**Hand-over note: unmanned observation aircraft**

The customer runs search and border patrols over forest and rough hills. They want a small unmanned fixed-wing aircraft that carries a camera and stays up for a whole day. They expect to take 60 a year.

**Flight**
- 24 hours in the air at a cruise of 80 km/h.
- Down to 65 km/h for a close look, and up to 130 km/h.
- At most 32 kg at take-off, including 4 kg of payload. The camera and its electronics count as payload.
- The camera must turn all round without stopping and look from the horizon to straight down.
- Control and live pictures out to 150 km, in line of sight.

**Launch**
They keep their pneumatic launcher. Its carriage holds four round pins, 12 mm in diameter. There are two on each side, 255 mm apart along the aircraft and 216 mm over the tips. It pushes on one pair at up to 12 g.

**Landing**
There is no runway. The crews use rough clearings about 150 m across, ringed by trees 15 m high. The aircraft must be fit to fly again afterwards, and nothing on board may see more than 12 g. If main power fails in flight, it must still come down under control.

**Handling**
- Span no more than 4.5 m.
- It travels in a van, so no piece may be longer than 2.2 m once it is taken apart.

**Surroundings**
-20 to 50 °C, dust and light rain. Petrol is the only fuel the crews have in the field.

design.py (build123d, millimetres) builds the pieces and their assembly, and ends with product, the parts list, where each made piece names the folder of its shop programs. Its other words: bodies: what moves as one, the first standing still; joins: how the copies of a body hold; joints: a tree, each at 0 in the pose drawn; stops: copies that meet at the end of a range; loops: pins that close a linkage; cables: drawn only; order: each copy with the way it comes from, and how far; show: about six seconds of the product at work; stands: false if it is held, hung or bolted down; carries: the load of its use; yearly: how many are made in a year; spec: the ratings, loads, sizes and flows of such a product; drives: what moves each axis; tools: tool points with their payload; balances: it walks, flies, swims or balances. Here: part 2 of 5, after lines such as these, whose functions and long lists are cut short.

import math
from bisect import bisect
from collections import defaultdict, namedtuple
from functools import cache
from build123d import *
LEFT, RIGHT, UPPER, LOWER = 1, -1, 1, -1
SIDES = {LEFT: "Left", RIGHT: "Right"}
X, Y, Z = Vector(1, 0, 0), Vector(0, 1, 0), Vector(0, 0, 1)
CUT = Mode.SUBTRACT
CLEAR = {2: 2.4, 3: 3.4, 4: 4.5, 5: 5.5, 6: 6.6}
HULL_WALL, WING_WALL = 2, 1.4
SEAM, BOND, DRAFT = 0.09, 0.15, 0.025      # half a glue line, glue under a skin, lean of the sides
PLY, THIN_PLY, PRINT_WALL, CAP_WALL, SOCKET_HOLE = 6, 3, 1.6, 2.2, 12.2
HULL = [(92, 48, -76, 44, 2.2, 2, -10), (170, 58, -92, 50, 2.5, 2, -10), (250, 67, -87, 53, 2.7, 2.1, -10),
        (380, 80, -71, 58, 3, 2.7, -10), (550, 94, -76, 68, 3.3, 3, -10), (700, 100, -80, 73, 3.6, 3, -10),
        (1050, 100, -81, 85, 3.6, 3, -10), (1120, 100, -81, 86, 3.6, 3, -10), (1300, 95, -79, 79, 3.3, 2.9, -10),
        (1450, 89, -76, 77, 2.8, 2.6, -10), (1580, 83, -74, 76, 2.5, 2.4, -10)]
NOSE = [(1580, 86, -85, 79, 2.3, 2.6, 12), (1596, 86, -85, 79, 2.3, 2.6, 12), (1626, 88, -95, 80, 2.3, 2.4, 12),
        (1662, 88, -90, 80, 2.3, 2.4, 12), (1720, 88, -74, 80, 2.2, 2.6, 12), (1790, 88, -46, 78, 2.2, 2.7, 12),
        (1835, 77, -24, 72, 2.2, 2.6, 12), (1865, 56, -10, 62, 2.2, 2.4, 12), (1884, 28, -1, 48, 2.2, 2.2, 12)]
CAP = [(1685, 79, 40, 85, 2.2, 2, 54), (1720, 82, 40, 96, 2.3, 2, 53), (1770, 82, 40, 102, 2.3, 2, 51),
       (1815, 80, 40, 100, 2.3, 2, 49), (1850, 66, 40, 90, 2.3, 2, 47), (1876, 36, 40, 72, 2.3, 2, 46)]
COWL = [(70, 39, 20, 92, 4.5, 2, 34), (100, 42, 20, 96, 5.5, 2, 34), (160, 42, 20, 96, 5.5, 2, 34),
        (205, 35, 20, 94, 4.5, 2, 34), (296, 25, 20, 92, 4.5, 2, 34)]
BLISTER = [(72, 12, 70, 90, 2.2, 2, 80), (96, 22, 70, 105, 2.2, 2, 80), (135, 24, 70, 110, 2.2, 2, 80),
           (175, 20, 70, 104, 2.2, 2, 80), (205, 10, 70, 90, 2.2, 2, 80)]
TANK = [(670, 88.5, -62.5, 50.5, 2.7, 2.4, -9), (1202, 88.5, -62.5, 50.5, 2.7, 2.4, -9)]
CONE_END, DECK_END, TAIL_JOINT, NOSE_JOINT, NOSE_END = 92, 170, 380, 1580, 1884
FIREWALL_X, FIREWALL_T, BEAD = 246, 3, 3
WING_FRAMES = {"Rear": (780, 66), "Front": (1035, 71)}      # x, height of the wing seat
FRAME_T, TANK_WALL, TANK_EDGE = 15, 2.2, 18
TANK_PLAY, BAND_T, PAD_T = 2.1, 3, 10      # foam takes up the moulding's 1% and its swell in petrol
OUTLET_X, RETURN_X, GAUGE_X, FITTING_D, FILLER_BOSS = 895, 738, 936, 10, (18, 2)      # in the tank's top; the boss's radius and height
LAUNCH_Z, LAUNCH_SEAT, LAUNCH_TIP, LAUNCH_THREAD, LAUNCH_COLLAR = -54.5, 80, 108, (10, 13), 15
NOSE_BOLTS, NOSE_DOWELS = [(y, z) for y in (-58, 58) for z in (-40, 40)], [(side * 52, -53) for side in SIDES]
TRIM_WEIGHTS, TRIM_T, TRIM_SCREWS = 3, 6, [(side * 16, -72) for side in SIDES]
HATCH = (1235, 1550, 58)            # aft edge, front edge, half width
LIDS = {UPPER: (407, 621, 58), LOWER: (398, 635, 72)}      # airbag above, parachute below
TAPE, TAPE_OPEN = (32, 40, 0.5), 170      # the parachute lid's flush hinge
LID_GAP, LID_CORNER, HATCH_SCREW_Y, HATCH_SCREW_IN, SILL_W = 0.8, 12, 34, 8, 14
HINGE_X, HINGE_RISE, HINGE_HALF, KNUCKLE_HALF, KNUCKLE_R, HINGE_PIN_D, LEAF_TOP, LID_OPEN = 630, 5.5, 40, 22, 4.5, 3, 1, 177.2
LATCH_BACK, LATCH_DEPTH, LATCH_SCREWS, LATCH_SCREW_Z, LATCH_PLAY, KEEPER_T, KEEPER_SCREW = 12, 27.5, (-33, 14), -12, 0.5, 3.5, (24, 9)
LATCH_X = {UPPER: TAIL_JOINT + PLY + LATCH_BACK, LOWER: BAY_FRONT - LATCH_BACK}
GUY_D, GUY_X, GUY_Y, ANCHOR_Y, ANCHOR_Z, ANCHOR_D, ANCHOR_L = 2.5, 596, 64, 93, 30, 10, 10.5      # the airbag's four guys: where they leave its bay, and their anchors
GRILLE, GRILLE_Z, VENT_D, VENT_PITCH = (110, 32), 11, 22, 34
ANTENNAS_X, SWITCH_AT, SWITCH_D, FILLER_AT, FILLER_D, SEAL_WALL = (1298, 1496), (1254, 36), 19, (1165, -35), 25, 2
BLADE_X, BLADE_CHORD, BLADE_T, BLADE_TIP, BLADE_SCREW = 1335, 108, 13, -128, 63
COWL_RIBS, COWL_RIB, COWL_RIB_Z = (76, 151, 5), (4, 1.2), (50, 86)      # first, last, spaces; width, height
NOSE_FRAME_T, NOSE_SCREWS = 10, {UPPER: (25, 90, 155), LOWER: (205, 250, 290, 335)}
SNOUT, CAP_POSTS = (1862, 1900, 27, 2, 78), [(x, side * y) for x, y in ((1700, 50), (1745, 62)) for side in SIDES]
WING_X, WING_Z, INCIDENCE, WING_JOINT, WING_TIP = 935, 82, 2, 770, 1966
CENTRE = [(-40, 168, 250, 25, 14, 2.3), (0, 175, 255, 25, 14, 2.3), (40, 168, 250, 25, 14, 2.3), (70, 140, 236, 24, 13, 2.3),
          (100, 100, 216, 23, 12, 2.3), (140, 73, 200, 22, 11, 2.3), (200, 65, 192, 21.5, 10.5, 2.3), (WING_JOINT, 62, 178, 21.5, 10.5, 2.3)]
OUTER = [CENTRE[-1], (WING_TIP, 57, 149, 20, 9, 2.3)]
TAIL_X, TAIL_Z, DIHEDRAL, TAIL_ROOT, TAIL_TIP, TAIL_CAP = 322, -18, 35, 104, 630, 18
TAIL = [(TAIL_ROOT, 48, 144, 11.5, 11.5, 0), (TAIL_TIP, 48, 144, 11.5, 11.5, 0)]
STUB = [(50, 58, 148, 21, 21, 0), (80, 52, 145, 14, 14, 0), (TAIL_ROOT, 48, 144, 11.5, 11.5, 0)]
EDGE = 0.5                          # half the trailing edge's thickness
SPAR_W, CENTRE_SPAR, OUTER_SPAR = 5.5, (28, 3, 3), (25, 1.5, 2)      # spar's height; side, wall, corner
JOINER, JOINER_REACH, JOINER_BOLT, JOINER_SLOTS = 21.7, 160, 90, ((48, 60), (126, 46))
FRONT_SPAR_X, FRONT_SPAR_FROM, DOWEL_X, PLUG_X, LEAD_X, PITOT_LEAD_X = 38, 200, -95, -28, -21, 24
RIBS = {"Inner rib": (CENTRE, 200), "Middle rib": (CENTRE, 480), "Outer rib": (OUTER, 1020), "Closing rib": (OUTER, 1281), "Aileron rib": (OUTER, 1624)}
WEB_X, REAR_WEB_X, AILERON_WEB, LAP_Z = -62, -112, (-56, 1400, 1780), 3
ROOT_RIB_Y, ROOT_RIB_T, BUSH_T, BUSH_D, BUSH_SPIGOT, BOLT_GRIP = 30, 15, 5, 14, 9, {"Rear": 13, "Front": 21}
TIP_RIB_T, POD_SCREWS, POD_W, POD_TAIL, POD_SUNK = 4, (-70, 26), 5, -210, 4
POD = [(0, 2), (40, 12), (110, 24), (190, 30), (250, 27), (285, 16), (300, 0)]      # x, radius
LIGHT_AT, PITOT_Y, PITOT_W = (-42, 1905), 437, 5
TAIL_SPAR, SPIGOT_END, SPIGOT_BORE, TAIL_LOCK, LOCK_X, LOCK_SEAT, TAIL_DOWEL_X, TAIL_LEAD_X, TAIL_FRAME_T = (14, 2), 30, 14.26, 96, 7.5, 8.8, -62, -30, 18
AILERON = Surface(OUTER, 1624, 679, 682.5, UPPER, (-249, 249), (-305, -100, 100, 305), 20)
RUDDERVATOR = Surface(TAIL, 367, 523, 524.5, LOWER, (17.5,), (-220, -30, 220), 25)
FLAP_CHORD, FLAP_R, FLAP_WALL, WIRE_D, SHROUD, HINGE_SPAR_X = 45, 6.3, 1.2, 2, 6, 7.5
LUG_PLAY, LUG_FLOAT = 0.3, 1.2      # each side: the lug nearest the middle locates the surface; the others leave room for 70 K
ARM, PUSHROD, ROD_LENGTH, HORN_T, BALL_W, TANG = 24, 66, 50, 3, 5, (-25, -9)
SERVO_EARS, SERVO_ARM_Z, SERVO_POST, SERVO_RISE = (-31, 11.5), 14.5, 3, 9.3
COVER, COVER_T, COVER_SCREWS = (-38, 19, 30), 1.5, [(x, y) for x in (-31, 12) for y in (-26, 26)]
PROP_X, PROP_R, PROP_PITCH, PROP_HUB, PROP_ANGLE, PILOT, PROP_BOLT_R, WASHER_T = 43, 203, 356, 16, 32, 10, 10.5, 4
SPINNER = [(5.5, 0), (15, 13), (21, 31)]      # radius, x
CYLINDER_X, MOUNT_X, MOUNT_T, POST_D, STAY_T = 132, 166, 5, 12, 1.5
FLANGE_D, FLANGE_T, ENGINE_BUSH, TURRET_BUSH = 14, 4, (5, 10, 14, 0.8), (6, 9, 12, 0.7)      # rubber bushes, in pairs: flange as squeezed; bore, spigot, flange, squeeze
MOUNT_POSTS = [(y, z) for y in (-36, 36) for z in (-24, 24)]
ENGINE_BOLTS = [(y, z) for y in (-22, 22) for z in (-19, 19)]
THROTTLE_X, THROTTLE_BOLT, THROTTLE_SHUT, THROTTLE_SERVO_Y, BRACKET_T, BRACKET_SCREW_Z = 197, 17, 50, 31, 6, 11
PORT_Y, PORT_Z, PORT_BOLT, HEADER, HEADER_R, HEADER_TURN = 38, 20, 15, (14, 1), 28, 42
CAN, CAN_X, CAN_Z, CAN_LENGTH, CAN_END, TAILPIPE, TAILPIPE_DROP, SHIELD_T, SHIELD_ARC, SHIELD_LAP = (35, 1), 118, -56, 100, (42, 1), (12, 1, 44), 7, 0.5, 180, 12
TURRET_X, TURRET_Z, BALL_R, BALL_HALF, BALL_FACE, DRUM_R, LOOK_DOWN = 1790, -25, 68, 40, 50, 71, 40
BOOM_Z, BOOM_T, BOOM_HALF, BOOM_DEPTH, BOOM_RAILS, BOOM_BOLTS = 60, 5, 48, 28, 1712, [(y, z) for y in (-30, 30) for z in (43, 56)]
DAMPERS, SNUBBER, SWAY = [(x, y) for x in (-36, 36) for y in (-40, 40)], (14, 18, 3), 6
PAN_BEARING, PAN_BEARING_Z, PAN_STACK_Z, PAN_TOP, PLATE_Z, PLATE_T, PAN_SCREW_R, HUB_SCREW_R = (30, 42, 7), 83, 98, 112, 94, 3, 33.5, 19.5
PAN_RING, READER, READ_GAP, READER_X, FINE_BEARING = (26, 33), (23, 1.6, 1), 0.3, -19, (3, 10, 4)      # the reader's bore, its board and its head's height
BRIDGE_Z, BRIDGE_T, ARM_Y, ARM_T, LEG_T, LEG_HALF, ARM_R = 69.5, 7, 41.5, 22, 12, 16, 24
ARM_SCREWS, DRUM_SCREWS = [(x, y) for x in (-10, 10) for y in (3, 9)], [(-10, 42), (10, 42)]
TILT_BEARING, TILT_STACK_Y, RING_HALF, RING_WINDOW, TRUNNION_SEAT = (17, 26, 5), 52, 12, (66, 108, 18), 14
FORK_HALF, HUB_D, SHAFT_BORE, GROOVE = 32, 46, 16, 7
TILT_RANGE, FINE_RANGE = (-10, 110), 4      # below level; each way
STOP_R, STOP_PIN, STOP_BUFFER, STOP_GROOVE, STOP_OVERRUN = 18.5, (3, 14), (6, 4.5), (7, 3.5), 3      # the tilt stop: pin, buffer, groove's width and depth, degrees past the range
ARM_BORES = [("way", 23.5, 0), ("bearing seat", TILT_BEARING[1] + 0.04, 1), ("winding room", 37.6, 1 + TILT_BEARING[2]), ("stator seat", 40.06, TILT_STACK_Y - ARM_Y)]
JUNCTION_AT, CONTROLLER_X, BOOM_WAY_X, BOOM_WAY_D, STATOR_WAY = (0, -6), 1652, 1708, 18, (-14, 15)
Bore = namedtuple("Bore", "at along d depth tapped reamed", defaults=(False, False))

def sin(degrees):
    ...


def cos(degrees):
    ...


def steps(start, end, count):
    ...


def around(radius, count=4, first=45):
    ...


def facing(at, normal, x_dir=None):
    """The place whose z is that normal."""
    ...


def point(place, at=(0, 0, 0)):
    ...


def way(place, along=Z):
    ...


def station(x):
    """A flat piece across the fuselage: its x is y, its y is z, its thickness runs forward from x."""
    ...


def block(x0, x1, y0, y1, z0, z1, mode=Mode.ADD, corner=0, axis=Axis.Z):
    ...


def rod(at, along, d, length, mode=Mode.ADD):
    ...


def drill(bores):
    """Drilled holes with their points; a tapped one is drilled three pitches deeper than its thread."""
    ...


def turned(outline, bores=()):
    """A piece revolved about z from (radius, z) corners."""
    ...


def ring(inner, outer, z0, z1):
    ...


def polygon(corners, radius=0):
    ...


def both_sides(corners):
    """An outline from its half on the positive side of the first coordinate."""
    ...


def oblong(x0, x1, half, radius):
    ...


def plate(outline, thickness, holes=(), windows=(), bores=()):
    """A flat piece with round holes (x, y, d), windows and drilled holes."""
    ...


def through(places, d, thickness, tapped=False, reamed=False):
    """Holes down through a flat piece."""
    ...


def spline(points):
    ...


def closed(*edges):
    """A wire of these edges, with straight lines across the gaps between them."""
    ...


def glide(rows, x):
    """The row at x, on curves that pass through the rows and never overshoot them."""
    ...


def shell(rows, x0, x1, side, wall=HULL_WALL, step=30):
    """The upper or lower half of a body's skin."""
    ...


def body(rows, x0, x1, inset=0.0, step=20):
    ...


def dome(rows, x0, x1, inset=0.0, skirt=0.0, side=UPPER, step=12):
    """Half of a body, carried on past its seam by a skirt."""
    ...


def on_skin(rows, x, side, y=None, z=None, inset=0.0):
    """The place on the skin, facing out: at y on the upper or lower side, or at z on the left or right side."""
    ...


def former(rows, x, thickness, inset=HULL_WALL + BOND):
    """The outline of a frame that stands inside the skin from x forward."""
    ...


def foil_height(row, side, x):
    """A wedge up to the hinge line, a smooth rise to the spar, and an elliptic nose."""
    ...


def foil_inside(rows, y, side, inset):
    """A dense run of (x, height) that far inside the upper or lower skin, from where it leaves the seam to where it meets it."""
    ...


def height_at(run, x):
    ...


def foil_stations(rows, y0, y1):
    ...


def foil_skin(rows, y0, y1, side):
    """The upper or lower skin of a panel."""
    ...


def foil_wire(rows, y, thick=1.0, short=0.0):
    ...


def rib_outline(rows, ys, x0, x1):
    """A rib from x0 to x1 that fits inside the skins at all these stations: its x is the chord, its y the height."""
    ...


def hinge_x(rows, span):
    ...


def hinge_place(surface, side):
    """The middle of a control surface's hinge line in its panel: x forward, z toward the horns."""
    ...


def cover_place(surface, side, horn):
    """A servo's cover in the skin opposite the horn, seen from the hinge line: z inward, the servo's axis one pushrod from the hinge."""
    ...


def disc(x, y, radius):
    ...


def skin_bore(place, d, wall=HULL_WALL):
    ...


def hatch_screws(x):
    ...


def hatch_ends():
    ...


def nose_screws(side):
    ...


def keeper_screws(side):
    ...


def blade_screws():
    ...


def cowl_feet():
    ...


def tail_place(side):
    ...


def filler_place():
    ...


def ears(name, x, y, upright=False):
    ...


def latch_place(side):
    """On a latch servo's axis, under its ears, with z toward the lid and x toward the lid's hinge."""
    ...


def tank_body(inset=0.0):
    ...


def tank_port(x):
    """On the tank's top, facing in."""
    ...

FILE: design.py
def filler_port():
    """On the flat boss where the filler's neck enters the tank, facing in."""
    depth = 0
    for _ in range(4):
        at = point(filler_place(), Z * -depth)
        depth += at.Z - on_skin(TANK, at.X, UPPER, y=at.Y).position.Z
    return filler_place() * Pos(0, 0, FILLER_BOSS[1] - depth) * Rot(180, 0, 0)


def tank_bores():
    ports = [(filler_port(), FILLER_D), *((tank_port(x), FITTING_D + 2 * SEAL_WALL) for x in (OUTLET_X, RETURN_X, GAUGE_X))]
    return [Bore(point(port, Z * -2), way(port), d, 8) for port, d in ports]


def make_tank():
    """8.3 litres."""
    with BuildPart() as piece:
        add(tank_body())
        add(tank_body(TANK_WALL), mode=CUT)
        drill(tank_bores())
    return piece.part


def make_tank_pad():
    return plate(oblong(-58, 58, 34, 24), PAD_T)


# ---------------------------------------------------------------- Turned fittings

PIN_D, PIN_END, RELIEF_R, RELIEF_ROOT, PIN_KEY, PIN_SOCKET = 12, LAUNCH_TIP - LAUNCH_SEAT, 1.5, 3.8, 6, 6.08
LAUNCH_STUD = [(0, -LAUNCH_THREAD[1]), (LAUNCH_THREAD[0] / 2 - 1, -LAUNCH_THREAD[1]), (LAUNCH_THREAD[0] / 2, 1 - LAUNCH_THREAD[1])]
LAUNCH_PIN = [(LAUNCH_COLLAR / 2, 0), (LAUNCH_COLLAR / 2, 12), (PIN_D / 2, 14), (PIN_D / 2, PIN_END - 1), (PIN_D / 2 - 1, PIN_END), (0, PIN_END)]
WING_BUSH = [(3.2, -2.5), (BUSH_SPIGOT / 2 - 0.4, -2.5), (BUSH_SPIGOT / 2, -2.1), (BUSH_SPIGOT / 2, 0), (BUSH_D / 2, 0), (BUSH_D / 2, BUSH_T),
             (BUSH_SPIGOT / 2, BUSH_T), (BUSH_SPIGOT / 2, BUSH_T + 2.1), (BUSH_SPIGOT / 2 - 0.4, BUSH_T + 2.5), (3.2, BUSH_T + 2.5)]
LAUNCH_PIN_BORES = [Bore((0, 0, PIN_END), -Z, PIN_KEY, PIN_KEY + 2)]


def make_launch_pin():
    """Two of them take the 3.8 kN of a 12 g launch. Tightened to 30 N m, the collar bears 18 kN and stays shut under the 40 N m;
    the neck then sees 400 MPa, and 60 more at launch. Its hexagon socket is."""
    r, centre = LAUNCH_THREAD[0] / 2, RELIEF_ROOT + RELIEF_R
    run_out = (r, -RELIEF_R - math.sqrt(RELIEF_R ** 2 - (centre - r) ** 2))
    with BuildPart() as piece:
        with BuildSketch(Plane.XZ):
            with BuildLine():
                Polyline((centre, 0), *LAUNCH_PIN, *LAUNCH_STUD, run_out)
                ThreePointArc(run_out, (RELIEF_ROOT, -RELIEF_R), (centre, 0))
            make_face()
        revolve(axis=Axis.Z)
        drill(LAUNCH_PIN_BORES)
        with BuildSketch(Plane.XY.offset(PIN_END)):
            RegularPolygon(PIN_SOCKET / 2, 6, major_radius=False)
        extrude(amount=-PIN_KEY, mode=CUT)
    return piece.part


ANCHOR = [(2.65, 0), (ANCHOR_D / 2 - 0.4, 0), (ANCHOR_D / 2, 0.4), (ANCHOR_D / 2, ANCHOR_L - 2), (7, ANCHOR_L - 1.5), (7, ANCHOR_L), (2.65, ANCHOR_L)]


def make_airbag_anchor():
    """A guy is spliced round it; skidding on the bag pulls each with 600 N."""
    return turned(ANCHOR)


def make_wing_bush():
    """The front pair locates the wing; the rear pair floats 0.5 each way in the root ribs."""
    return turned(WING_BUSH)


# ---------------------------------------------------------------- Printed fairings

def make_hatch_sill(end):
    """Bonded under the edge of the hatch's opening, with two bosses for inserts."""
    x, inward = hatch_ends()[end]
    with BuildPart() as piece:
        add(dome(HULL, x - SILL_W, x + SILL_W, HULL_WALL + BOND, 2))
        add(dome(HULL, x - SILL_W - 1, x + SILL_W + 1, HULL_WALL + 3.8, 4), mode=CUT)
        block(x - SILL_W + 2, x + SILL_W - 1, -HATCH[2] + 6, HATCH[2] - 6, 30, 100, Mode.INTERSECT)
        for at in hatch_screws(x + inward * HATCH_SCREW_IN):
            rod(point(at, Z * -3), -way(at), 9, 6)
            rod(at.position, -way(at), 4, 12, CUT)
    return piece.part


def make_grille():
    """Louvres over the radio bay's air holes."""
    length, height = GRILLE
    with BuildPart() as piece:
        block(-length / 2, length / 2, -height / 2, height / 2, 0, 4, corner=3)
        for x in steps(-length / 2 + 9, length / 2 - 9, 15):
            with BuildSketch(Plane.XZ):
                Polygon((x + 1, -0.5), (x + 4.2, -0.5), (x - 1, 4.5), (x - 4.2, 4.5), align=None)
            extrude(amount=height / 2 - 5, both=True, mode=CUT)
        block(4 - length / 2, length / 2 - 4, -4, 4, 0, 4)
    return piece.part


def make_belly_blade():
    """The data link antenna's fairing, with its flange."""
    keel = glide(HULL, BLADE_X)[1]
    with BuildPart() as piece:
        with BuildSketch(Plane.XY.offset(BLADE_TIP)):
            with Locations((BLADE_X, 0)):
                SlotOverall(BLADE_CHORD, BLADE_T)
        extrude(amount=keel - BLADE_TIP + 3)
        fillet(piece.edges().group_by(Axis.Z)[0], 4)
        block(BLADE_X - BLADE_SCREW - 7, BLADE_X + BLADE_SCREW + 7, -11, 11, keel - 4, keel + 3, corner=8)
        block(BLADE_X - BLADE_CHORD / 2 + 4, BLADE_X + BLADE_CHORD / 2 - 4, -4.5, 4.5, BLADE_TIP + 4, keel + 5, CUT, 3)
        add(body(HULL, BLADE_X - 90, BLADE_X + 90, -0.1), mode=CUT)
        for at in blade_screws():
            rod(point(at, Z * 2.5), way(at), 7, 6, CUT)
            rod(point(at, -Z), way(at), CLEAR[3], 6, CUT)
    return piece.part


def make_cowl():
    """Leads air from the square intake over the cylinder; the blister covers the plug cap. Its rim stands 16 ahead of the blades."""
    aft, fore = COWL[0][0], COWL[-1][0]
    with BuildPart() as piece:
        add(dome(COWL, aft, fore))
        add(dome(BLISTER, BLISTER[0][0], BLISTER[-1][0]))
        for x in steps(*COWL_RIBS):
            add(dome(COWL, x - COWL_RIB[0] / 2, x + COWL_RIB[0] / 2, -COWL_RIB[1]) & Solid.make_box(20, 120, COWL_RIB_Z[1] - COWL_RIB_Z[0], Plane((x - 10, -60, COWL_RIB_Z[0]))))
        for at in cowl_feet():
            rod(point(at, Z * -2), way(at), 15, 4.5)
        add(dome(COWL, aft - 1, fore + 1, PRINT_WALL, 12), mode=CUT)
        add(dome(BLISTER, BLISTER[0][0] + 3, BLISTER[-1][0] - 3, PRINT_WALL, 2), mode=CUT)
        add(body(HULL, DECK_END - 1, fore + 10, -0.1), mode=CUT)
        block(CYLINDER_X - 31, CYLINDER_X + 31, 20, 60, 10, PORT_Z + 27, CUT, 10, Axis.Y)      # room round the exhaust port
        for at in cowl_feet():
            rod(point(at, Z * 2.5), way(at), 6.4, 4, CUT)
            rod(point(at, -Z), way(at), CLEAR[3], 5, CUT)
    return piece.part


def make_nose_cap():
    """The hood over the turret's pan drive, and the snout that lets air into the nose."""
    aft, fore, half, foot, top = SNOUT
    with BuildPart() as piece:
        add(shell(CAP, CAP[0][0], CAP[-1][0], UPPER, CAP_WALL, step=12))
        for x in (CAP[0][0] + 0.3, CAP[-1][0] - 0.3 - CAP_WALL):
            add(dome(CAP, x, x + CAP_WALL, CAP_WALL / 2))
        for x, y in CAP_POSTS:
            rod((x, y, 56), Z, 9, on_skin(CAP, x, UPPER, y=y + math.copysign(4.5, y)).position.Z - 56.5)
        snout = Solid.make_box(fore - aft, 2 * half, top - foot, Plane((aft, -half, foot)))
        add(snout.fillet(9, snout.edges().group_by(Axis.X)[1] + snout.edges().group_by(Axis.X)[2]))
        block(aft - 1, fore - 3, 4 - half, half - 4, foot + 4, top - 12, CUT, 6, Axis.X)
        for z in steps(foot + 22, top - 24, 3):
            block(fore - 5, fore + 1, 12 - half, half - 12, z - 2, z + 2, CUT, 1.9, Axis.X)
        add(dome(NOSE, CAP[0][0] - 5, NOSE_END + 0.6, -0.2, 20, step=7), mode=CUT)
    return piece.part


# ---------------------------------------------------------------- Lid hinges and latches

# On the lids' hinge axes, with z outward
KNUCKLE = facing(on_skin(HULL, HINGE_X, UPPER, y=0).position + Z * HINGE_RISE, Z)
FOLD = on_skin(HULL, LIDS[LOWER][0] + LID_GAP / 2, LOWER, y=0, inset=-TAPE[2])


def hull_seen_from(place, x0, x1, side, inset):
    return dome(HULL, x0, x1, inset, side=side, step=20).moved(place.inverse())


def make_hinge_block():
    """Two lugs; the lid swings right over, and lies on the wing under the airbag."""
    with BuildPart() as piece:
        block(-KNUCKLE_R, 18, -HINGE_HALF, HINGE_HALF, -14, -LEAF_TOP - 0.2, corner=3)
        for y in (-KNUCKLE_HALF - 0.3, HINGE_HALF - 1):
            with BuildSketch(Plane.XZ.offset(-y)):
                Polygon((0, -3), (15, -3), (15, 0), (1.5, KNUCKLE_R - 0.3), align=None)      # gusset
            extrude(amount=HINGE_HALF - KNUCKLE_HALF - 1.3)
        rod((0, -HINGE_HALF, 0), Y, 2 * KNUCKLE_R + 0.4, 2 * HINGE_HALF)
        rod((0, -KNUCKLE_HALF - 0.3, 0), Y, 2 * KNUCKLE_R + 0.8, 2 * KNUCKLE_HALF + 0.6, CUT)
        block(-10, 1, -KNUCKLE_HALF - 0.3, KNUCKLE_HALF + 0.3, -20, 0, CUT)
        rod((0, -HINGE_HALF, 0), Y, HINGE_PIN_D + 0.1, 2 * HINGE_HALF, CUT)
        add(hull_seen_from(KNUCKLE, HINGE_X - 30, HINGE_X + 30, UPPER, -0.1), mode=CUT)
    return piece.part


def make_hinge_leaf():
    with BuildPart() as piece:
        with BuildSketch(Plane.XZ):
            Polygon((0, LEAF_TOP), (-12, LEAF_TOP), (-36, -4), (-36, -12), (-10.5, -12), (-10.5, 0.1 - KNUCKLE_R), (0, 0.1 - KNUCKLE_R), align=None)
        extrude(amount=KNUCKLE_HALF, both=True)
        rod((0, -KNUCKLE_HALF, 0), Y, 2 * KNUCKLE_R, 2 * KNUCKLE_HALF)
        rod((0, -KNUCKLE_HALF, 0), Y, HINGE_PIN_D + 0.3, 2 * KNUCKLE_HALF, CUT)
        add(hull_seen_from(KNUCKLE, HINGE_X - 50, HINGE_X + 10, UPPER, -0.1), mode=CUT)
    return piece.part


def make_hinge_pin():
    return make_cylinder(HINGE_PIN_D, -HINGE_HALF, HINGE_HALF)


def make_hinge_tape():
    length, width, thickness = TAPE
    with BuildPart() as piece:
        block(-length / 2, length / 2, -width / 2, width / 2, 0.05 - thickness, 0.05, corner=3)
    return piece.part


KEEPER_TOP = SERVO_ARM_Z - 1.5 - LATCH_PLAY


def make_latch_bracket():
    """Carries the latch servo; the shut lid's keeper rests on its ledge."""
    back = -LATCH_BACK
    with BuildPart() as piece:
        block(back, back + 4, LATCH_SCREWS[0] - 5, LATCH_SCREWS[1] + 5, LATCH_SCREW_Z - 4, 4)
        block(back, 12, SERVO_EARS[0] - 5, SERVO_EARS[1] + 5, -6, 0)
        block(8.5, 24, -7, 7, -6, KEEPER_TOP - KEEPER_T - 0.05)
        block(-7.8, 7.8, -27.8, 8.3, -7, 5, CUT)
        for y in SERVO_EARS:
            rod((0, y, 0), -Z, 1.7, 6, CUT)
        for y in LATCH_SCREWS:
            rod((back, y, LATCH_SCREW_Z), X, CLEAR[3], 4, CUT)
    return piece.part


def make_keeper(side):
    """The latch servo's arm swings up a ramp, in between its foot and the lid."""
    foot, back = KEEPER_TOP - KEEPER_T, ARM + 8.5
    with BuildPart() as piece:
        with BuildSketch(Plane.YZ.offset(15)):
            Polygon(*both_sides([(9, foot), (9, KEEPER_TOP - 1.2), (5, KEEPER_TOP)]), align=None)
        extrude(amount=back - 15)
        block(ARM + 4.5, back, -9, 9, foot, 40)
        block(18, back, -14, 14, LATCH_DEPTH - 8, 40)
        add(hull_seen_from(latch_place(side), LATCH_X[side] - 50, LATCH_X[side] + 50, side, HULL_WALL + 0.1), mode=Mode.INTERSECT)
        for at in keeper_screws(side):
            rod(point(latch_place(side).inverse() * at), -way(latch_place(side).inverse() * at), 1.7, 10, CUT)
    return piece.part


# ---------------------------------------------------------------- Wing and tail skins

WING = Location((WING_X, 0, WING_Z), (0, -INCIDENCE, 0))
Panel = namedtuple("Panel", "rows y0 y1 side windows bores")


def in_plan(face, place):
    """A face of that place, laid flat in its panel."""
    at, heading = place.position, way(place, X)
    return Pos(at.X, at.Y) * Rot(0, 0, math.degrees(math.atan2(heading.Y, heading.X))) * face


def servo_windows(surface, hand, side):
    """The covers' windows in one skin, or the arms' slots in the other."""
    covers = [hinge_place(surface, hand) * cover_place(surface, hand, horn) for horn in surface.horns]
    if side != surface.up:
        return [in_plan(oblong(COVER[0] - 0.5, COVER[1] + 0.5, COVER[2] + 0.5, 5), cover) for cover in covers]
    arm = hand * surface.up * (SERVO_POST + SERVO_ARM_Z)
    return [in_plan(oblong(-14, 12, 3.6, 3.2), cover * Pos(0, arm, SERVO_RISE)) for cover in covers]


def wing_bolt(name, side):
    """The seat on the frame for one wing bolt."""
    x, seat = WING_FRAMES[name]
    return Vector(x, side * ROOT_RIB_Y, seat)


def light_place(hand):
    x, y = LIGHT_AT
    row = glide(OUTER, y)
    return facing((x, hand * y, foil_height(row, UPPER, x)), (foil_height(row, UPPER, x - 0.5) - foil_height(row, UPPER, x + 0.5), 0, 1))

@cache
def panel_skin(name, side, hand=LEFT):
    """Each formed skin: its aerofoil, ends and side, its routed windows, and its drilled holes."""
    joiner_hole = lambda y: Bore((0, y, -15), Z, 12, 9)
    if name == "centre":
        up = way(WING.inverse())
        seats = [point(WING.inverse(), wing_bolt(frame, s)) for frame in WING_FRAMES for s in SIDES]
        if side == UPPER:
            bores = [*(Bore(seat + up * 45, -up, 12, 30) for seat in seats), Bore((75, PITOT_Y, PITOT_W), -X, 6.2, 22)]
        else:
            bores = [*(Bore(seat - up * 3, up, BUSH_D + 1, 12) for seat in seats), *(joiner_hole(s * (WING_JOINT - JOINER_BOLT)) for s in SIDES)]
            bores += [*(Bore((-45, s * 54, -18), Z, 16, 14) for s in SIDES), Bore((PITOT_LEAD_X, 54, -18), Z, 8, 14)]
        return Panel(CENTRE, 0.2 - WING_JOINT, WING_JOINT - 0.2, side, [], bores)
    if name == "outer":
        inner, end = AILERON.mid - AILERON.length / 2 - 1.5, WING_TIP + 20
        notch = polygon([(-220, hand * inner), *((hinge_x(OUTER, y) + SHROUD, hand * y) for y in (inner, end)), (-220, hand * end)], 2)
        bores = [skin_bore(light_place(hand), 8, 0)] if side == UPPER else [joiner_hole(hand * (WING_JOINT + JOINER_BOLT))]
        return Panel(OUTER, hand * (WING_JOINT + 0.2), hand * (WING_TIP - 0.2), side, [notch, *servo_windows(AILERON, hand, side)], bores)
    return Panel(TAIL, hand * (TAIL_ROOT + 0.3), hand * (TAIL_TIP - 0.3), side, servo_windows(RUDDERVATOR, hand, side), [])


def make_panel_skin(name, side, hand=LEFT):
    panel = panel_skin(name, side, hand)
    with BuildPart() as piece:
        add(foil_skin(panel.rows, panel.y0, panel.y1, side))
        if name == "tail":
            block(-200, hinge_x(TAIL, TAIL_ROOT) + SHROUD, -700, 700, -30, 30, CUT)
        for window in panel.windows:
            extrude(window, 40, both=True, mode=CUT)
        drill(panel.bores)
    return piece.part


# ---------------------------------------------------------------- Spars and ribs

def square_tube(section, y0, y1):
    side, wall, corner = section
    with BuildPart() as piece:
        with BuildSketch(Plane.XZ.offset(-y0)):
            RectangleRounded(side, side, corner)
            Rectangle(side - 2 * wall, side - 2 * wall, mode=CUT)
        extrude(amount=y1 - y0, dir=Y)
    return piece.part


SPAR_ENDS = {"centre": (PLY + 0.1 - WING_JOINT, WING_JOINT - PLY - 0.1), "outer": (WING_JOINT + PLY + 0.1, WING_TIP - TIP_RIB_T - 0.1)}
SPAR_BORES = {"centre": [Bore((0, s * (WING_JOINT - JOINER_BOLT), -CENTRE_SPAR[0] / 2), Z, CLEAR[5], 6) for s in SIDES],
              "outer": [Bore((0, WING_JOINT + JOINER_BOLT, -OUTER_SPAR[0] / 2), Z, CLEAR[5], 6)]}
SPARS = {"centre": CENTRE_SPAR, "outer": OUTER_SPAR}
JOINER_BORES = [Bore((s * JOINER_BOLT, JOINER / 2, JOINER / 2), -Y, 5, JOINER + 2, True) for s in SIDES]


def make_spar(name):
    """The filled epoxy that beds them to both skins isn't drawn."""
    with BuildPart() as piece:
        add(square_tube(SPARS[name], *SPAR_ENDS[name]))
        drill(SPAR_BORES[name])
    return piece.part


def make_joiner():
    """Square bar with a pierced web, so that it bends before a spar does."""
    nose, half = JOINER_REACH, JOINER / 2
    outline = polygon(both_sides([(nose - 4, -half), (nose, 1 - half), (nose, half - 1), (nose - 4, half)]))
    slots = [Pos(s * at, 0) * oblong(-length / 2, length / 2, 6, 5.5) for at, length in JOINER_SLOTS for s in SIDES]
    return plate(outline, JOINER, windows=slots, bores=JOINER_BORES)


def front_spar_ends(name):
    return (FRONT_SPAR_FROM if name == "centre" else SPAR_ENDS[name][0]), SPAR_ENDS[name][1]


def make_front_spar(name):
    """Closes the torsion box, so that the seam at the leading edge only fairs it. Its x is the span, its y the height."""
    rows = CENTRE if name == "centre" else OUTER
    edge = lambda y, side: (y, side * height_at(foil_inside(rows, y, side, WING_WALL + BOND), FRONT_SPAR_X + THIN_PLY))
    y0, y1 = front_spar_ends(name)
    return plate(polygon([edge(y0, LOWER), edge(y1, LOWER), edge(y1, UPPER), edge(y0, UPPER)]), THIN_PLY, [(PITOT_Y, PITOT_W, 6.2)] if name == "centre" else [])


def make_hinge_spar(surface):
    """Closes the panel ahead of a control surface; its x is the span from the middle, its y the height toward the horns."""
    half = surface.length / 2 - (3 if surface is AILERON else 0)

    def edge(y, side):
        run = foil_inside(surface.rows, surface.mid, side * surface.up, WING_WALL + BOND)
        return y, side * height_at(run, hinge_x(surface.rows, surface.mid) + HINGE_SPAR_X) - surface.rows[0][5] * surface.up
    slots = [Pos(y, 0) * oblong(-HORN_T / 2 - 0.1, HORN_T / 2 + 0.1, 2.7, 0) for y in surface.lugs]
    return plate(polygon([edge(-half, LOWER), edge(half, LOWER), edge(half, UPPER), edge(-half, UPPER)]), THIN_PLY, windows=slots)


def behind_hinge_spar(rows, y):
    return hinge_x(rows, y) + HINGE_SPAR_X + THIN_PLY + 0.2


CENTRE_BAY, INNER_BAY = (ROOT_RIB_Y + ROOT_RIB_T / 2 + 0.1, SPAR_ENDS["centre"][1]), (SPAR_ENDS["outer"][0], RIBS["Closing rib"][1] - THIN_PLY / 2 - 0.1)
WEBS = {"Centre web": (CENTRE, WEB_X, *CENTRE_BAY), "Centre rear web": (CENTRE, REAR_WEB_X, *CENTRE_BAY),
        "Outer web": (OUTER, WEB_X, *INNER_BAY), "Outer rear web": (OUTER, REAR_WEB_X, *INNER_BAY), "Aileron web": (OUTER, *AILERON_WEB)}


def crosses(web, rib):
    return WEBS[web][2] < RIBS[rib][1] < WEBS[web][3]


def half_lap(at, side):
    return Pos(at, LAP_Z + side * 20) * oblong(-THIN_PLY / 2 - 0.1, THIN_PLY / 2 + 0.1, 20.05, 0)


def make_web(name):
    """Half-lapped with the ribs, the webs cut the skins into panels 50 wide, which buckle at 7.5 MPa and bear 4.4 at 4 g. Its x is the span, its y the height."""
    rows, x, y0, y1 = WEBS[name]
    edge = lambda side: [(y, side * height_at(foil_inside(rows, y, side, WING_WALL + BOND), x)) for y in foil_stations(rows, y0, y1)]
    outline = Face(closed(spline(edge(LOWER)), spline(edge(UPPER)[::-1])))
    return plate(outline, THIN_PLY, windows=[half_lap(y, LOWER) for rib, (_, y) in RIBS.items() if crosses(name, rib)])


def make_rib(name):
    """From the main spar aft."""
    rows, y = RIBS[name]
    spar = CENTRE_SPAR if rows is CENTRE else OUTER_SPAR
    aft = behind_hinge_spar(rows, y) if name == "Aileron rib" else 24 - glide(rows, y)[1]
    laps = [half_lap(x + THIN_PLY / 2, UPPER) for web, (_, x, *_) in WEBS.items() if crosses(web, name)]
    return plate(rib_outline(rows, [y - 2, y + 2], aft, -spar[0] / 2 - 0.1), THIN_PLY, [(LEAD_X, SPAR_W, 8), (-40, 5, 14), (-82, 4, 9)], laps)


JOINT_RIB_BORES, TAIL_RIB_BORES = through([(DOWEL_X, 4)], 6.1, PLY), through([(TAIL_DOWEL_X, 0)], 6.1, PLY)


def make_joint_rib():
    half = JOINER / 2 + 0.2
    outline = rib_outline(OUTER, [WING_JOINT + PLY], 24 - OUTER[0][2], OUTER[0][1] - 5)
    return plate(outline, PLY, [(PLUG_X, SPAR_W, SOCKET_HOLE)], [Pos(0, SPAR_W) * oblong(-half, half, half, 0)], JOINT_RIB_BORES)


TIP_RIB_BORES = through([(x, POD_W) for x in POD_SCREWS], 4, TIP_RIB_T, tapped=True)


def make_tip_rib():
    outline = rib_outline(OUTER, [WING_TIP], hinge_x(OUTER, WING_TIP) + HINGE_SPAR_X, OUTER[1][1] - 5)
    return plate(outline, TIP_RIB_T, [(-28, 5, 17), (-50, 5, 15)], bores=TIP_RIB_BORES)


def root_rib_bores():
    bores = []
    for name, (x, seat) in WING_FRAMES.items():
        at = (x - WING_X, seat + BUSH_T - WING_Z, ROOT_RIB_T / 2)
        hole, seat_d = (CLEAR[6], BUSH_SPIGOT + 0.1) if name == "Front" else (7, BUSH_SPIGOT + 1)
        bores += [Bore(at, Y, hole, BOLT_GRIP[name] + 2), Bore(at, Y, seat_d, 3)]
    return bores


def make_root_rib():
    """Takes the spar's load to two wing bolts; it is level in the aircraft, with its origin on the chord at the spar.
    Ribs and wing frames are bonded while they are bolted to the two faces of one jig plate."""
    (rear, _), (front, _) = WING_FRAMES.values()
    tilt = Rot(0, 0, INCIDENCE)
    with BuildPart() as piece:
        with BuildSketch():
            add(tilt * rib_outline(CENTRE, [ROOT_RIB_Y - ROOT_RIB_T / 2, ROOT_RIB_Y + ROOT_RIB_T / 2], rear - WING_X - 9, front - WING_X + 9))
            add(tilt * Pos(0, SPAR_W) * oblong(-CENTRE_SPAR[0] / 2 - 0.1, CENTRE_SPAR[0] / 2 + 0.1, CENTRE_SPAR[0] / 2 + 0.1, CENTRE_SPAR[2]), mode=CUT)
            for x, length, height in ((-50, 48, 20), (-106, 48, 14), (52, 54, 20)):
                with Locations(tilt * Pos(x, 5)):
                    SlotOverall(length, height, mode=CUT)
            for name, (x, seat) in WING_FRAMES.items():
                foot, out = seat + BUSH_T - WING_Z, math.copysign(20, x - WING_X)
                for y0, y1 in ((foot - 20, foot), (foot + BOLT_GRIP[name], foot + 50)):
                    add(polygon([(x - WING_X + d, y) for d, y in ((-out * 0.55, y0), (out, y0), (out, y1), (-out * 0.55, y1))], 3), mode=CUT)
        extrude(amount=ROOT_RIB_T, dir=Z)
        drill(root_rib_bores())
    return piece.part


def make_tip_pod():
    """Half a teardrop on a flat inner wall; it is the same on both tips."""
    with BuildPart() as piece:
        for inset, flat, mode in ((0, -POD_SUNK, Mode.ADD), (PRINT_WALL, 2.5 - POD_SUNK, CUT)):
            line = [(x, r - inset) for x, r in POD[bool(inset):-1]] + [(POD[-1][0] - inset, 0)]
            curve = Edge.make_spline([Vector(*p) for p in line], [Vector(4, 1, 0).normalized(), -Y])
            whole = Solid.revolve(Face(closed(curve, Edge.make_line((line[0][0], 0), line[0]))), 360, Axis.X).rotate(Axis.X, 180)
            add(whole & Solid.make_box(400, 60, 100, Plane((-50, flat, -50))), mode=mode)
        for x in POD_SCREWS:
            rod((x - POD_TAIL, -POD_SUNK, 0), Y, CLEAR[4], 3, CUT)
            rod((x - POD_TAIL, 5, 0), Y, 9, 40, CUT)
    return piece.part


TAIL_SPAR_END = TAIL_TIP + 8
TAIL_SPAR_BORES = [Bore((LOCK_X, TAIL_LOCK, TAIL_SPAR[0] / 2), -Z, CLEAR[3], TAIL_SPAR[0] + 1)]


def make_tail_spar():
    """Runs on as the spigot; the lock screw lies in a notch in its side, where bending doesn't stress it."""
    d, wall = TAIL_SPAR
    with BuildPart() as piece:
        rod((0, SPIGOT_END, 0), Y, d, TAIL_SPAR_END - SPIGOT_END)
        rod((0, SPIGOT_END, 0), Y, d - 2 * wall, TAIL_SPAR_END - SPIGOT_END, CUT)
        drill(TAIL_SPAR_BORES)
    return piece.part


def make_tail_rib():
    outline = rib_outline(TAIL, [TAIL_ROOT], behind_hinge_spar(TAIL, TAIL_ROOT), TAIL[0][1] - 5)
    return plate(outline, PLY, [(0, 0, TAIL_SPAR[0] + 0.2), (TAIL_LEAD_X, 0, SOCKET_HOLE), (22, 0, 10)], bores=TAIL_RIB_BORES)


def make_tail_cap():
    with BuildPart() as piece:
        add(Solid.make_loft([foil_wire(TAIL, TAIL_TIP + TAIL_CAP * sin(a), 0.25 + 0.75 * cos(a), 0.05 * (1 - cos(a))) for a in steps(0, 80, 4)]))
        rod((0, TAIL_TIP, 0), Y, TAIL_SPAR[0] + 0.3, 8.5, CUT)
        block(-70, -12, TAIL_TIP - 1, TAIL_TIP + 10, -5.5, 5.5, CUT, 3, Axis.Y)
    return piece.part


def make_tail_root(hand):
    """The fairing that is bonded to the tail deck, and that a tail panel plugs into."""
    with BuildPart() as piece:
        add(Solid.make_loft([foil_wire(STUB, hand * y) for y in steps(STUB[0][0], TAIL_ROOT, 5)]))
        for bay in ((13, 40), (-55, -39), (-118, -69)):
            half = lambda x, y: foil_height(glide(STUB, y), UPPER, x) - 2
            pocket = lambda y: Wire.make_polygon([(x, hand * y, side * half(x, y)) for side in (UPPER, LOWER) for x in bay[::side]])
            add(Solid.make_loft([pocket(y) for y in (STUB[0][0], STUB[1][0], TAIL_ROOT - 2.5)], ruled=True), mode=CUT)
        for x, d in ((0, TAIL_SPAR[0] + 0.3), (TAIL_DOWEL_X, 6.2), (TAIL_LEAD_X, SOCKET_HOLE)):
            rod((x, hand * 40, 0), Y * hand, d, 70, CUT)
        for z, along, d in ((0, Z, CLEAR[3]), (LOCK_SEAT, Z, 6.4), (0, -Z, 4)):
            rod((hand * LOCK_X, hand * TAIL_LOCK, z), along, d, 20, CUT)
        add(body(HULL, DECK_END - 10, TAIL_JOINT + 20, -0.1).moved(tail_place(hand).inverse()), mode=CUT)
    return piece.part


# ---------------------------------------------------------------- Control surfaces and their linkage

def flap_section():
    """The profile's outline, its bore for the hinge wire and its void; x is the chord from the hinge line."""
    outline = [*((FLAP_R * cos(a), FLAP_R * sin(a)) for a in steps(-97.5, 97.5, 26)), (-FLAP_CHORD, EDGE), (-FLAP_CHORD, -EDGE)]
    inner = lambda x: FLAP_R + x * (FLAP_R - EDGE) / FLAP_CHORD - FLAP_WALL
    return outline, [around(WIRE_D / 2 + 0.1, 24, 0), [(-6, inner(-6)), (-30, inner(-30)), (-30, -inner(-30)), (-6, -inner(-6))]]


def flap_slots(surface):
    """Slots for the lugs and for the horns' tangs, each with its name."""
    locating = min(surface.lugs, key=abs)
    lugs = [("lug", Pos(0, y) * oblong(-4.8, 12, HORN_T / 2 + (LUG_PLAY if y == locating else LUG_FLOAT), 1.6)) for y in surface.lugs]
    return lugs + [("horn", Pos(sum(TANG) / 2, y) * SlotOverall(TANG[1] - TANG[0] + 3.4, HORN_T + 0.2).face()) for y in surface.horns]


def make_flap(surface):
    (outline, voids), slots = flap_section(), flap_slots(surface)
    with BuildPart() as piece:
        with BuildSketch(Plane.XZ):
            Polygon(*outline, align=None)
            for void in voids:
                add(polygon(void), mode=CUT)
        extrude(amount=surface.length / 2, both=True)
        for _, slot in slots:
            extrude(slot, 10, both=True, mode=CUT)
    return piece.part


def make_hinge_wire(surface):
    """Cut to fit, and shut in at both ends; it draws out once the tip pod is off, or the tail panel unplugged."""
    return make_cylinder(WIRE_D, -surface.wire / 2, surface.wire / 2)


LUG_BORES = through([(0, 0)], WIRE_D + 0.1, HORN_T)
HORN_BORES = through([(0, ARM)], 2, HORN_T, tapped=True)


def make_hinge_lug():
    seat = HINGE_SPAR_X - 0.1
    with BuildPart() as piece:
        with BuildSketch():
            Circle(3.2)
            add(polygon([(x, s * y) for s in (1, -1) for x, y in ((0, 2.6), (seat - 3, 2.6), (seat, 4.4), (seat, 2.6), (seat + 7, 2.6))[::s]]))
        extrude(amount=HORN_T)
        drill(LUG_BORES)
    return piece.part


def make_horn():
    """Its tang is bonded through the control surface."""
    skin = lambda x: FLAP_R + x * (FLAP_R - EDGE) / FLAP_CHORD + 0.15
    aft, fore = TANG
    with BuildPart() as piece:
        with BuildSketch():
            add(polygon([(aft, -skin(aft)), (fore, -skin(fore)), (fore, skin(fore)), (-6, skin(-6)), (3, ARM - 2), (-2.2, ARM + 2.8), (aft - 3, skin(aft - 3) + 1.5), (aft - 3, skin(aft - 3)), (aft, skin(aft))]))
            with Locations((0, ARM)):
                Circle(3.8)
        extrude(amount=HORN_T)
        drill(HORN_BORES)
    return piece.part


def make_servo_cover():
    """The servo is screwed to its two posts, facing either way."""
    with BuildPart() as piece:
        block(COVER[0], COVER[1], -COVER[2], COVER[2], 0, COVER_T, corner=4.5)
        for x in SERVO_EARS:
            block(x - 3.2, x + 3.2, -SERVO_POST, SERVO_POST, COVER_T, SERVO_RISE + 4.5)
            rod((x, -SERVO_POST, SERVO_RISE), Y, 1.7, 2 * SERVO_POST, CUT)
        for x, out in zip(SERVO_EARS, (-1, 1)):
            block(x + 3.2 * out, x + 4.7 * out, -20, 20, COVER_T, COVER_T + 6.5)      # rib
        for x, y in COVER_SCREWS:
            rod((x, y, 0), Z, 2.5, COVER_T, CUT)
    return piece.part


def make_servo_frame():
    """Bonded inside the skin round a cover's window."""
    with BuildPart() as piece:
        block(COVER[0] - 5, COVER[1] + 5, -COVER[2] - 5, COVER[2] + 5, COVER_T, COVER_T + 2, corner=6)
        block(COVER[0] + 1.6, COVER[1] - 2, -22, 22, 0, 5, CUT, 2)
        for x, y in COVER_SCREWS:
            rod((x, y, COVER_T), Z, 6, 6)
            rod((x, y, COVER_T), Z, 1.7, 6, CUT)
    return piece.part


# ---------------------------------------------------------------- Power unit

PROP_WASHER = [(PILOT / 2 + 0.05, 0), (20.5, 0), (21, 0.5), (21, WASHER_T - 0.5), (20.5, WASHER_T), (PILOT / 2 + 0.05, WASHER_T)]
PROP_WASHER_BORES = through(around(PROP_BOLT_R), CLEAR[4], WASHER_T)
SPINNER_SEAT, SPINNER_RECESS, SPINNER_ROOM, SPINNER_ROOM_D = 8, 9, 23.5, 31


def make_propeller_washer():
    return turned(PROP_WASHER, PROP_WASHER_BORES)


def make_spinner():
    """The external starter's cone bears on it."""
    tip, _, base = SPINNER
    with BuildPart() as piece:
        with BuildSketch(Plane.XZ):
            with BuildLine():
                ThreePointArc(*SPINNER)
                Polyline(base, (SPINNER_ROOM_D / 2, base[1]), (SPINNER_ROOM_D / 2, SPINNER_ROOM), (CLEAR[5] / 2, SPINNER_ROOM),
                         (CLEAR[5] / 2, SPINNER_SEAT), (SPINNER_RECESS / 2, SPINNER_SEAT), (SPINNER_RECESS / 2, 0), tip)
            make_face()
        revolve(axis=Axis.Z)
    return piece.part


BRACKET_SCREWS = [(THROTTLE_SERVO_Y + BRACKET_T / 2, side * BRACKET_SCREW_Z) for side in SIDES]
BRACKET_FOOT = THROTTLE_X - MOUNT_X - MOUNT_T
BRACKET_BORES = [*through([(x, 0) for x in SERVO_EARS], 1.8, BRACKET_T), *(Bore((BRACKET_FOOT, side * BRACKET_SCREW_Z, BRACKET_T / 2), -X, 3, 8, True) for side in SIDES)]


def make_engine_mount():
    """It floats between four pairs of bushes, 50 ahead of the power unit's centre of mass, with 1.5 of free travel across the posts."""
    holes = [*((y, z, CLEAR[4]) for y, z in (*ENGINE_BOLTS, (0, THROTTLE_BOLT), (0, -THROTTLE_BOLT))), *((y, z, ENGINE_BUSH[1]) for y, z in MOUNT_POSTS)]
    y, z = (d + FLANGE_D / 2 + 1 for d in MOUNT_POSTS[-1])
    return plate(oblong(-y, y, z, FLANGE_D / 2 + 1), MOUNT_T, [*holes, *((y, z, 3.6) for y, z in BRACKET_SCREWS), (0, 0, 14)])


POST_LENGTH, POST_SPIGOT = FIREWALL_X - MOUNT_X - MOUNT_T - FLANGE_T, MOUNT_T + 2 * FLANGE_T
POST = [(0, -POST_SPIGOT), (ENGINE_BUSH[0] / 2 - 0.4, -POST_SPIGOT), (ENGINE_BUSH[0] / 2, 0.4 - POST_SPIGOT), (ENGINE_BUSH[0] / 2, 0), (POST_D / 2, 0),
        (POST_D / 2, POST_LENGTH - 0.4), (POST_D / 2 - 0.4, POST_LENGTH), (0, POST_LENGTH)]
POST_BORES = [Bore((0, 0, -POST_SPIGOT), Z, 3, 9, True), Bore((0, 0, POST_LENGTH), -Z, 5, 17, True)]


def make_engine_post():
    """Its spigot sets the bushes' squeeze; its shoulder and the screw's washer keep the engine even if they tear."""
    return turned(POST, POST_BORES)


def make_throttle_bracket():
    """Stands on the mount and holds the throttle servo in line with the butterfly's shaft."""
    outline = polygon([(SERVO_EARS[0] - 5, -11.5), (BRACKET_FOOT, -15), (BRACKET_FOOT, 15), (SERVO_EARS[0] - 5, 11.5)], 1)
    return plate(outline, BRACKET_T, windows=[oblong(-27.8, 8.3, 7.8, 1)], bores=BRACKET_BORES)


# Silencer: a welded can under the crankcase, on its header and a stay, with a heat shield on its end plates.
# The header hugs the crankcase and passes the tail pan in open air, 13 from its lined rim

def header_legs():
    """The straight down from the port, and the one after the bend, which points at the can's axis and ends near it."""
    across = PORT_Y - HEADER_R * (1 - cos(HEADER_TURN))
    to_axis = across / sin(HEADER_TURN)
    return PORT_Z - CAN_Z - HEADER_R * sin(HEADER_TURN) - to_axis * cos(HEADER_TURN), to_axis - 6


def make_header():
    first, last = header_legs()
    with BuildPart() as piece:
        with BuildLine(Plane.YZ):
            Line((0, 0), (0, -first))
            bend = RadiusArc((0, -first), (-HEADER_R * (1 - cos(HEADER_TURN)), -first - HEADER_R * sin(HEADER_TURN)), HEADER_R)
            Line(bend @ 1, bend @ 1 + (bend % 1) * last)
        with BuildSketch():
            Circle(HEADER[0] / 2)
            Circle(HEADER[0] / 2 - HEADER[1], mode=CUT)
        sweep()
    return piece.part


def make_exhaust_flange():
    return plate(oblong(-PORT_BOLT - 6, PORT_BOLT + 6, 10, 6), 3, [(0, 0, HEADER[0] + 0.2), (-PORT_BOLT, 0, CLEAR[4]), (PORT_BOLT, 0, CLEAR[4])])


CAN_BORES = [Bore((sin(HEADER_TURN) * CAN[0] / 2, cos(HEADER_TURN) * CAN[0] / 2, CYLINDER_X - CAN_X), (-sin(HEADER_TURN), -cos(HEADER_TURN), 0), HEADER[0], 8)]


def make_silencer_can():
    d, wall = CAN
    return turned([(d / 2 - wall, 0), (d / 2, 0), (d / 2, CAN_LENGTH), (d / 2 - wall, CAN_LENGTH)], CAN_BORES)


def make_silencer_end(outlet):
    return plate(disc(0, 0, CAN_END[0] / 2), CAN_END[1], [(0, -TAILPIPE_DROP, TAILPIPE[0] + 0.2)] * outlet)


STAY_BOLTS = [(y, z) for y, z in ENGINE_BOLTS if z < 0]


def make_silencer_stay():
    """Hangs the can from the two lower engine bolts; it bends along the can as that grows."""
    outline = polygon(both_sides([(13, -25), (16, -13.5), (27.5, -13.5), (27.5, -26), (20, CAN_Z + 9)]), 2)
    return plate(outline, STAY_T, [(0, CAN_Z, CAN[0] + 0.1), *((y, z, CLEAR[4]) for y, z in STAY_BOLTS)])


def make_tailpipe():
    d, wall, length = TAILPIPE
    return ring(d - 2 * wall, d, 0, length)


SHIELD_R, SHIELD_LENGTH = CAN_END[0] / 2 + 0.05, CAN_LENGTH + 2 * SHIELD_LAP


def make_heat_shield():
    with BuildPart() as piece:
        with BuildSketch(Plane.XZ):
            with Locations((SHIELD_R, 0)):
                Rectangle(SHIELD_T, SHIELD_LENGTH, align=Align.MIN)
        revolve(axis=Axis.Z, revolution_arc=SHIELD_ARC)
    return piece.part


# ---------------------------------------------------------------- Turret but for its outside

def nose_frame_bores():
    into = station(NOSE_JOINT).inverse()
    radial = [Bore(point(into * at, Z * -HULL_WALL), -way(into * at), 3, 7, True) for side in NOSE_SCREWS for at in nose_screws(side)]
    return radial + through(TRIM_SCREWS, 5, NOSE_FRAME_T, tapped=True) + through(NOSE_BOLTS + BOOM_BOLTS, CLEAR[5], NOSE_FRAME_T) + through(NOSE_DOWELS, 6.1, NOSE_FRAME_T)


def make_nose_frame():
    window = polygon(both_sides([(22, -64), (42, -54), (46, -30), (72, -22), (72, 26)]), 5)
    return plate(former(NOSE, NOSE_JOINT, NOSE_FRAME_T, HULL_WALL + 0.1), NOSE_FRAME_T, windows=[window, Pos(0, 48) * oblong(-20, 20, 14, 6)], bores=nose_frame_bores())


def make_trim_weight():
    """One comes off for each 170 g that is added at the turret."""
    return plate(polygon(both_sides([(28, -79), (44, -68), (44, -24)]), 4), TRIM_T, [(y, z, CLEAR[5]) for y, z in TRIM_SCREWS])


BOOM_ROOT = NOSE_JOINT + NOSE_FRAME_T - TURRET_X


def boom_bores():
    bores = [Bore((BOOM_ROOT, y, z - BOOM_Z), X, 5, 12, True) for y, z in BOOM_BOLTS]
    return bores + through(DAMPERS, 4, BOOM_T, tapped=True) + through(ears("Gimbal controller", CONTROLLER_X - TURRET_X, 0), 3, BOOM_T, tapped=True)


def make_boom():
    """A channel that runs out into a fork round the pan housing; its origin is on the pan axis."""
    tip = DAMPERS[-1][0] + SNUBBER[1] / 2
    with BuildPart() as piece:
        with BuildSketch(Plane.XY.offset(BOOM_T)):
            add(oblong(BOOM_ROOT, tip, BOOM_HALF, 2))
            with Locations((FORK_HALF, 0)):
                SlotCenterToCenter(2 * FORK_HALF, 2 * FORK_HALF, mode=CUT)
            with Locations((BOOM_WAY_X - TURRET_X, 0)):
                Circle(BOOM_WAY_D / 2, mode=CUT)
        extrude(amount=-BOOM_DEPTH)
        block(BOOM_ROOT + 10, 100, 4 - BOOM_HALF, BOOM_HALF - 4, -BOOM_DEPTH, 0, CUT, 6)
        block(BOOM_RAILS - TURRET_X, 100, -60, 60, -BOOM_DEPTH, 0, CUT)
        drill(boom_bores())
    return piece.part


TURRET_PLATE_BORES = through(around(PAN_SCREW_R), 3, PLATE_T, tapped=True)


def make_turret_plate():
    with BuildPart() as piece:
        with BuildSketch():
            Circle(PAN_SCREW_R + 5)
            for x, y in DAMPERS[:2]:
                SlotCenterToCenter(2 * math.hypot(x, y), SNUBBER[1] + 1, rotation=math.degrees(math.atan2(y, x)))
            Circle(28.1, mode=CUT)
            with Locations(*DAMPERS):
                Circle(TURRET_BUSH[1] / 2, mode=CUT)
        extrude(amount=PLATE_T)
        drill(TURRET_PLATE_BORES)
    return piece.part


FLANGE_Z, HUB_Z, BEARING_TOP = PLATE_Z + PLATE_T, BRIDGE_Z + BRIDGE_T - 1, PAN_BEARING_Z + PAN_BEARING[2]
PAN_HOUSING = [(19.3, 81), (27.5, 81), (28, 81.5), (28, FLANGE_Z), (38, FLANGE_Z), (38, FLANGE_Z + 5), (28, FLANGE_Z + 5), (28, PAN_TOP - 0.5), (27.5, PAN_TOP),
               (25.5, PAN_TOP), (25.03, PAN_TOP - 0.5), (25.03, PAN_STACK_Z), (23.7, PAN_STACK_Z), (23.7, BEARING_TOP + 0.5), (21.5, BEARING_TOP + 0.5), (21.02, BEARING_TOP),
               (21.02, PAN_BEARING_Z), (19.3, PAN_BEARING_Z)]
PAN_HOUSING_BORES = [Bore((x, y, FLANGE_Z + 5), -Z, CLEAR[3], 6) for x, y in around(PAN_SCREW_R)]
PAN_SHAFT = [(SHAFT_BORE / 2, HUB_Z), (22.6, HUB_Z), (22.97, HUB_Z + 0.4), (22.97, HUB_Z + 5), (16.7, HUB_Z + 5), (16.7, PAN_BEARING_Z), (15, PAN_BEARING_Z), (15, BEARING_TOP),
             (14.3, BEARING_TOP), (14.3, BEARING_TOP + 1.6), (15, BEARING_TOP + 1.6), (15, PAN_STACK_Z - 0.5), (14.5, PAN_STACK_Z), (12.98, PAN_STACK_Z), (12.98, 110), (12.5, 110.5), (SHAFT_BORE / 2, 110.5)]
PAN_SHAFT_BORES = [Bore((x, y, HUB_Z), Z, 3, 6.2, True) for x, y in around(HUB_SCREW_R)]
SLIP_RING_SCREWS, PAN_CAP_TOP = around(9.5, 2, 90), PAN_TOP + 4.5


def make_pan_housing():
    return turned(PAN_HOUSING, PAN_HOUSING_BORES)


def make_pan_shaft():
    return turned(PAN_SHAFT, PAN_SHAFT_BORES)


def make_pan_cap():
    """Carries the slip ring, and covers the encoder's reader."""
    foot, roof, hub = FLANGE_Z + 5, PAN_TOP + READER[1] + 0.4, READER[0] / 2 - 0.4
    with BuildPart() as piece:
        add(turned([(28.2, foot), (38, foot), (38, foot + 3), (30, foot + 3), (30, PAN_CAP_TOP - 2), (28, PAN_CAP_TOP), (6.5, PAN_CAP_TOP), (6.5, PAN_TOP), (hub, PAN_TOP), (hub, roof), (28.2, roof)]))
        for x, y in around(PAN_SCREW_R):
            rod((x, y, foot), Z, CLEAR[3], 3, CUT)
        for x, y in SLIP_RING_SCREWS:
            rod((x, y, PAN_TOP), Z, 1.7, 6, CUT)
        rod((*STATOR_WAY, PAN_TOP), Z, 6, 6, CUT)
        rod((READER_X, 0, PAN_TOP), Z, 6, 6, CUT)
    return piece.part


def bridge_screws():
    return [(x, side * (ARM_Y + y)) for side in SIDES for x, y in ARM_SCREWS]

def make_yoke_bridge():
    """A recess centres it on the pan shaft; a groove leads the cables to the arms."""
    end = ARM_Y + LEG_T + 1
    with BuildPart() as piece:
        with BuildSketch():
            add(polygon(both_sides([(LEG_HALF, -end), (27, -12), (27, 12), (LEG_HALF, end)]), 3))
            Circle(SHAFT_BORE / 2, mode=CUT)
            with Locations((0, end), (0, -end)):
                SlotOverall(34, GROOVE, rotation=90, mode=CUT)
            with Locations(*bridge_screws(), *around(HUB_SCREW_R)):
                Circle(CLEAR[3] / 2, mode=CUT)
        extrude(amount=BRIDGE_T)
        rod((0, 0, BRIDGE_T - 1), Z, HUB_D, 1, CUT)
        block(-GROOVE / 2, GROOVE / 2, -end, end, 2, BRIDGE_T, CUT)
        for x, y in around(HUB_SCREW_R):
            rod((x, y, 0), Z, 6.2, 3, CUT)
    return piece.part


YOKE_ARM_BORES = [Bore((x, BRIDGE_Z, y), -Y, 3, 7, True) for x, y in ARM_SCREWS] + through(DRUM_SCREWS, 3, LEG_T, tapped=True)


def stop_groove():
    """The tilt stop's buffer runs in it, and meets its ends 4.5 degrees past the range."""
    up, down = TILT_RANGE
    with BuildSketch() as groove:
        with BuildLine(mode=Mode.PRIVATE) as run:
            CenterArc((0, 0), STOP_R, 270 - down - STOP_OVERRUN, down - up + 2 * STOP_OVERRUN)
        SlotArc(run.edge(), STOP_GROOVE[0])
    return groove.face()


def make_yoke_arm():
    """Its z is the tilt axis, outward; one arm takes the motor and the tilt stop, the other the encoder."""
    with BuildPart() as piece:
        with BuildSketch():
            add(polygon(both_sides([(LEG_HALF, 0), (LEG_HALF, BRIDGE_Z)])))
            Circle(ARM_R)
            fillet([v for v in vertices() if 10 < v.Y < ARM_R], 6)
            with Locations((0, BRIDGE_Z)):
                SlotOverall(28, GROOVE, rotation=90, mode=CUT)
        extrude(amount=LEG_T)
        rod((0, 0, 0), Z, 2 * ARM_R, ARM_T)
        for _, d, z in ARM_BORES:
            rod((0, 0, z), Z, d, ARM_T, CUT)
        block(-GROOVE / 2, GROOVE / 2, 0, BRIDGE_Z, 1 + TILT_BEARING[2], ARM_T, CUT)
        extrude(stop_groove(), STOP_GROOVE[1], dir=Z, mode=CUT)
        drill(YOKE_ARM_BORES)
    return piece.part
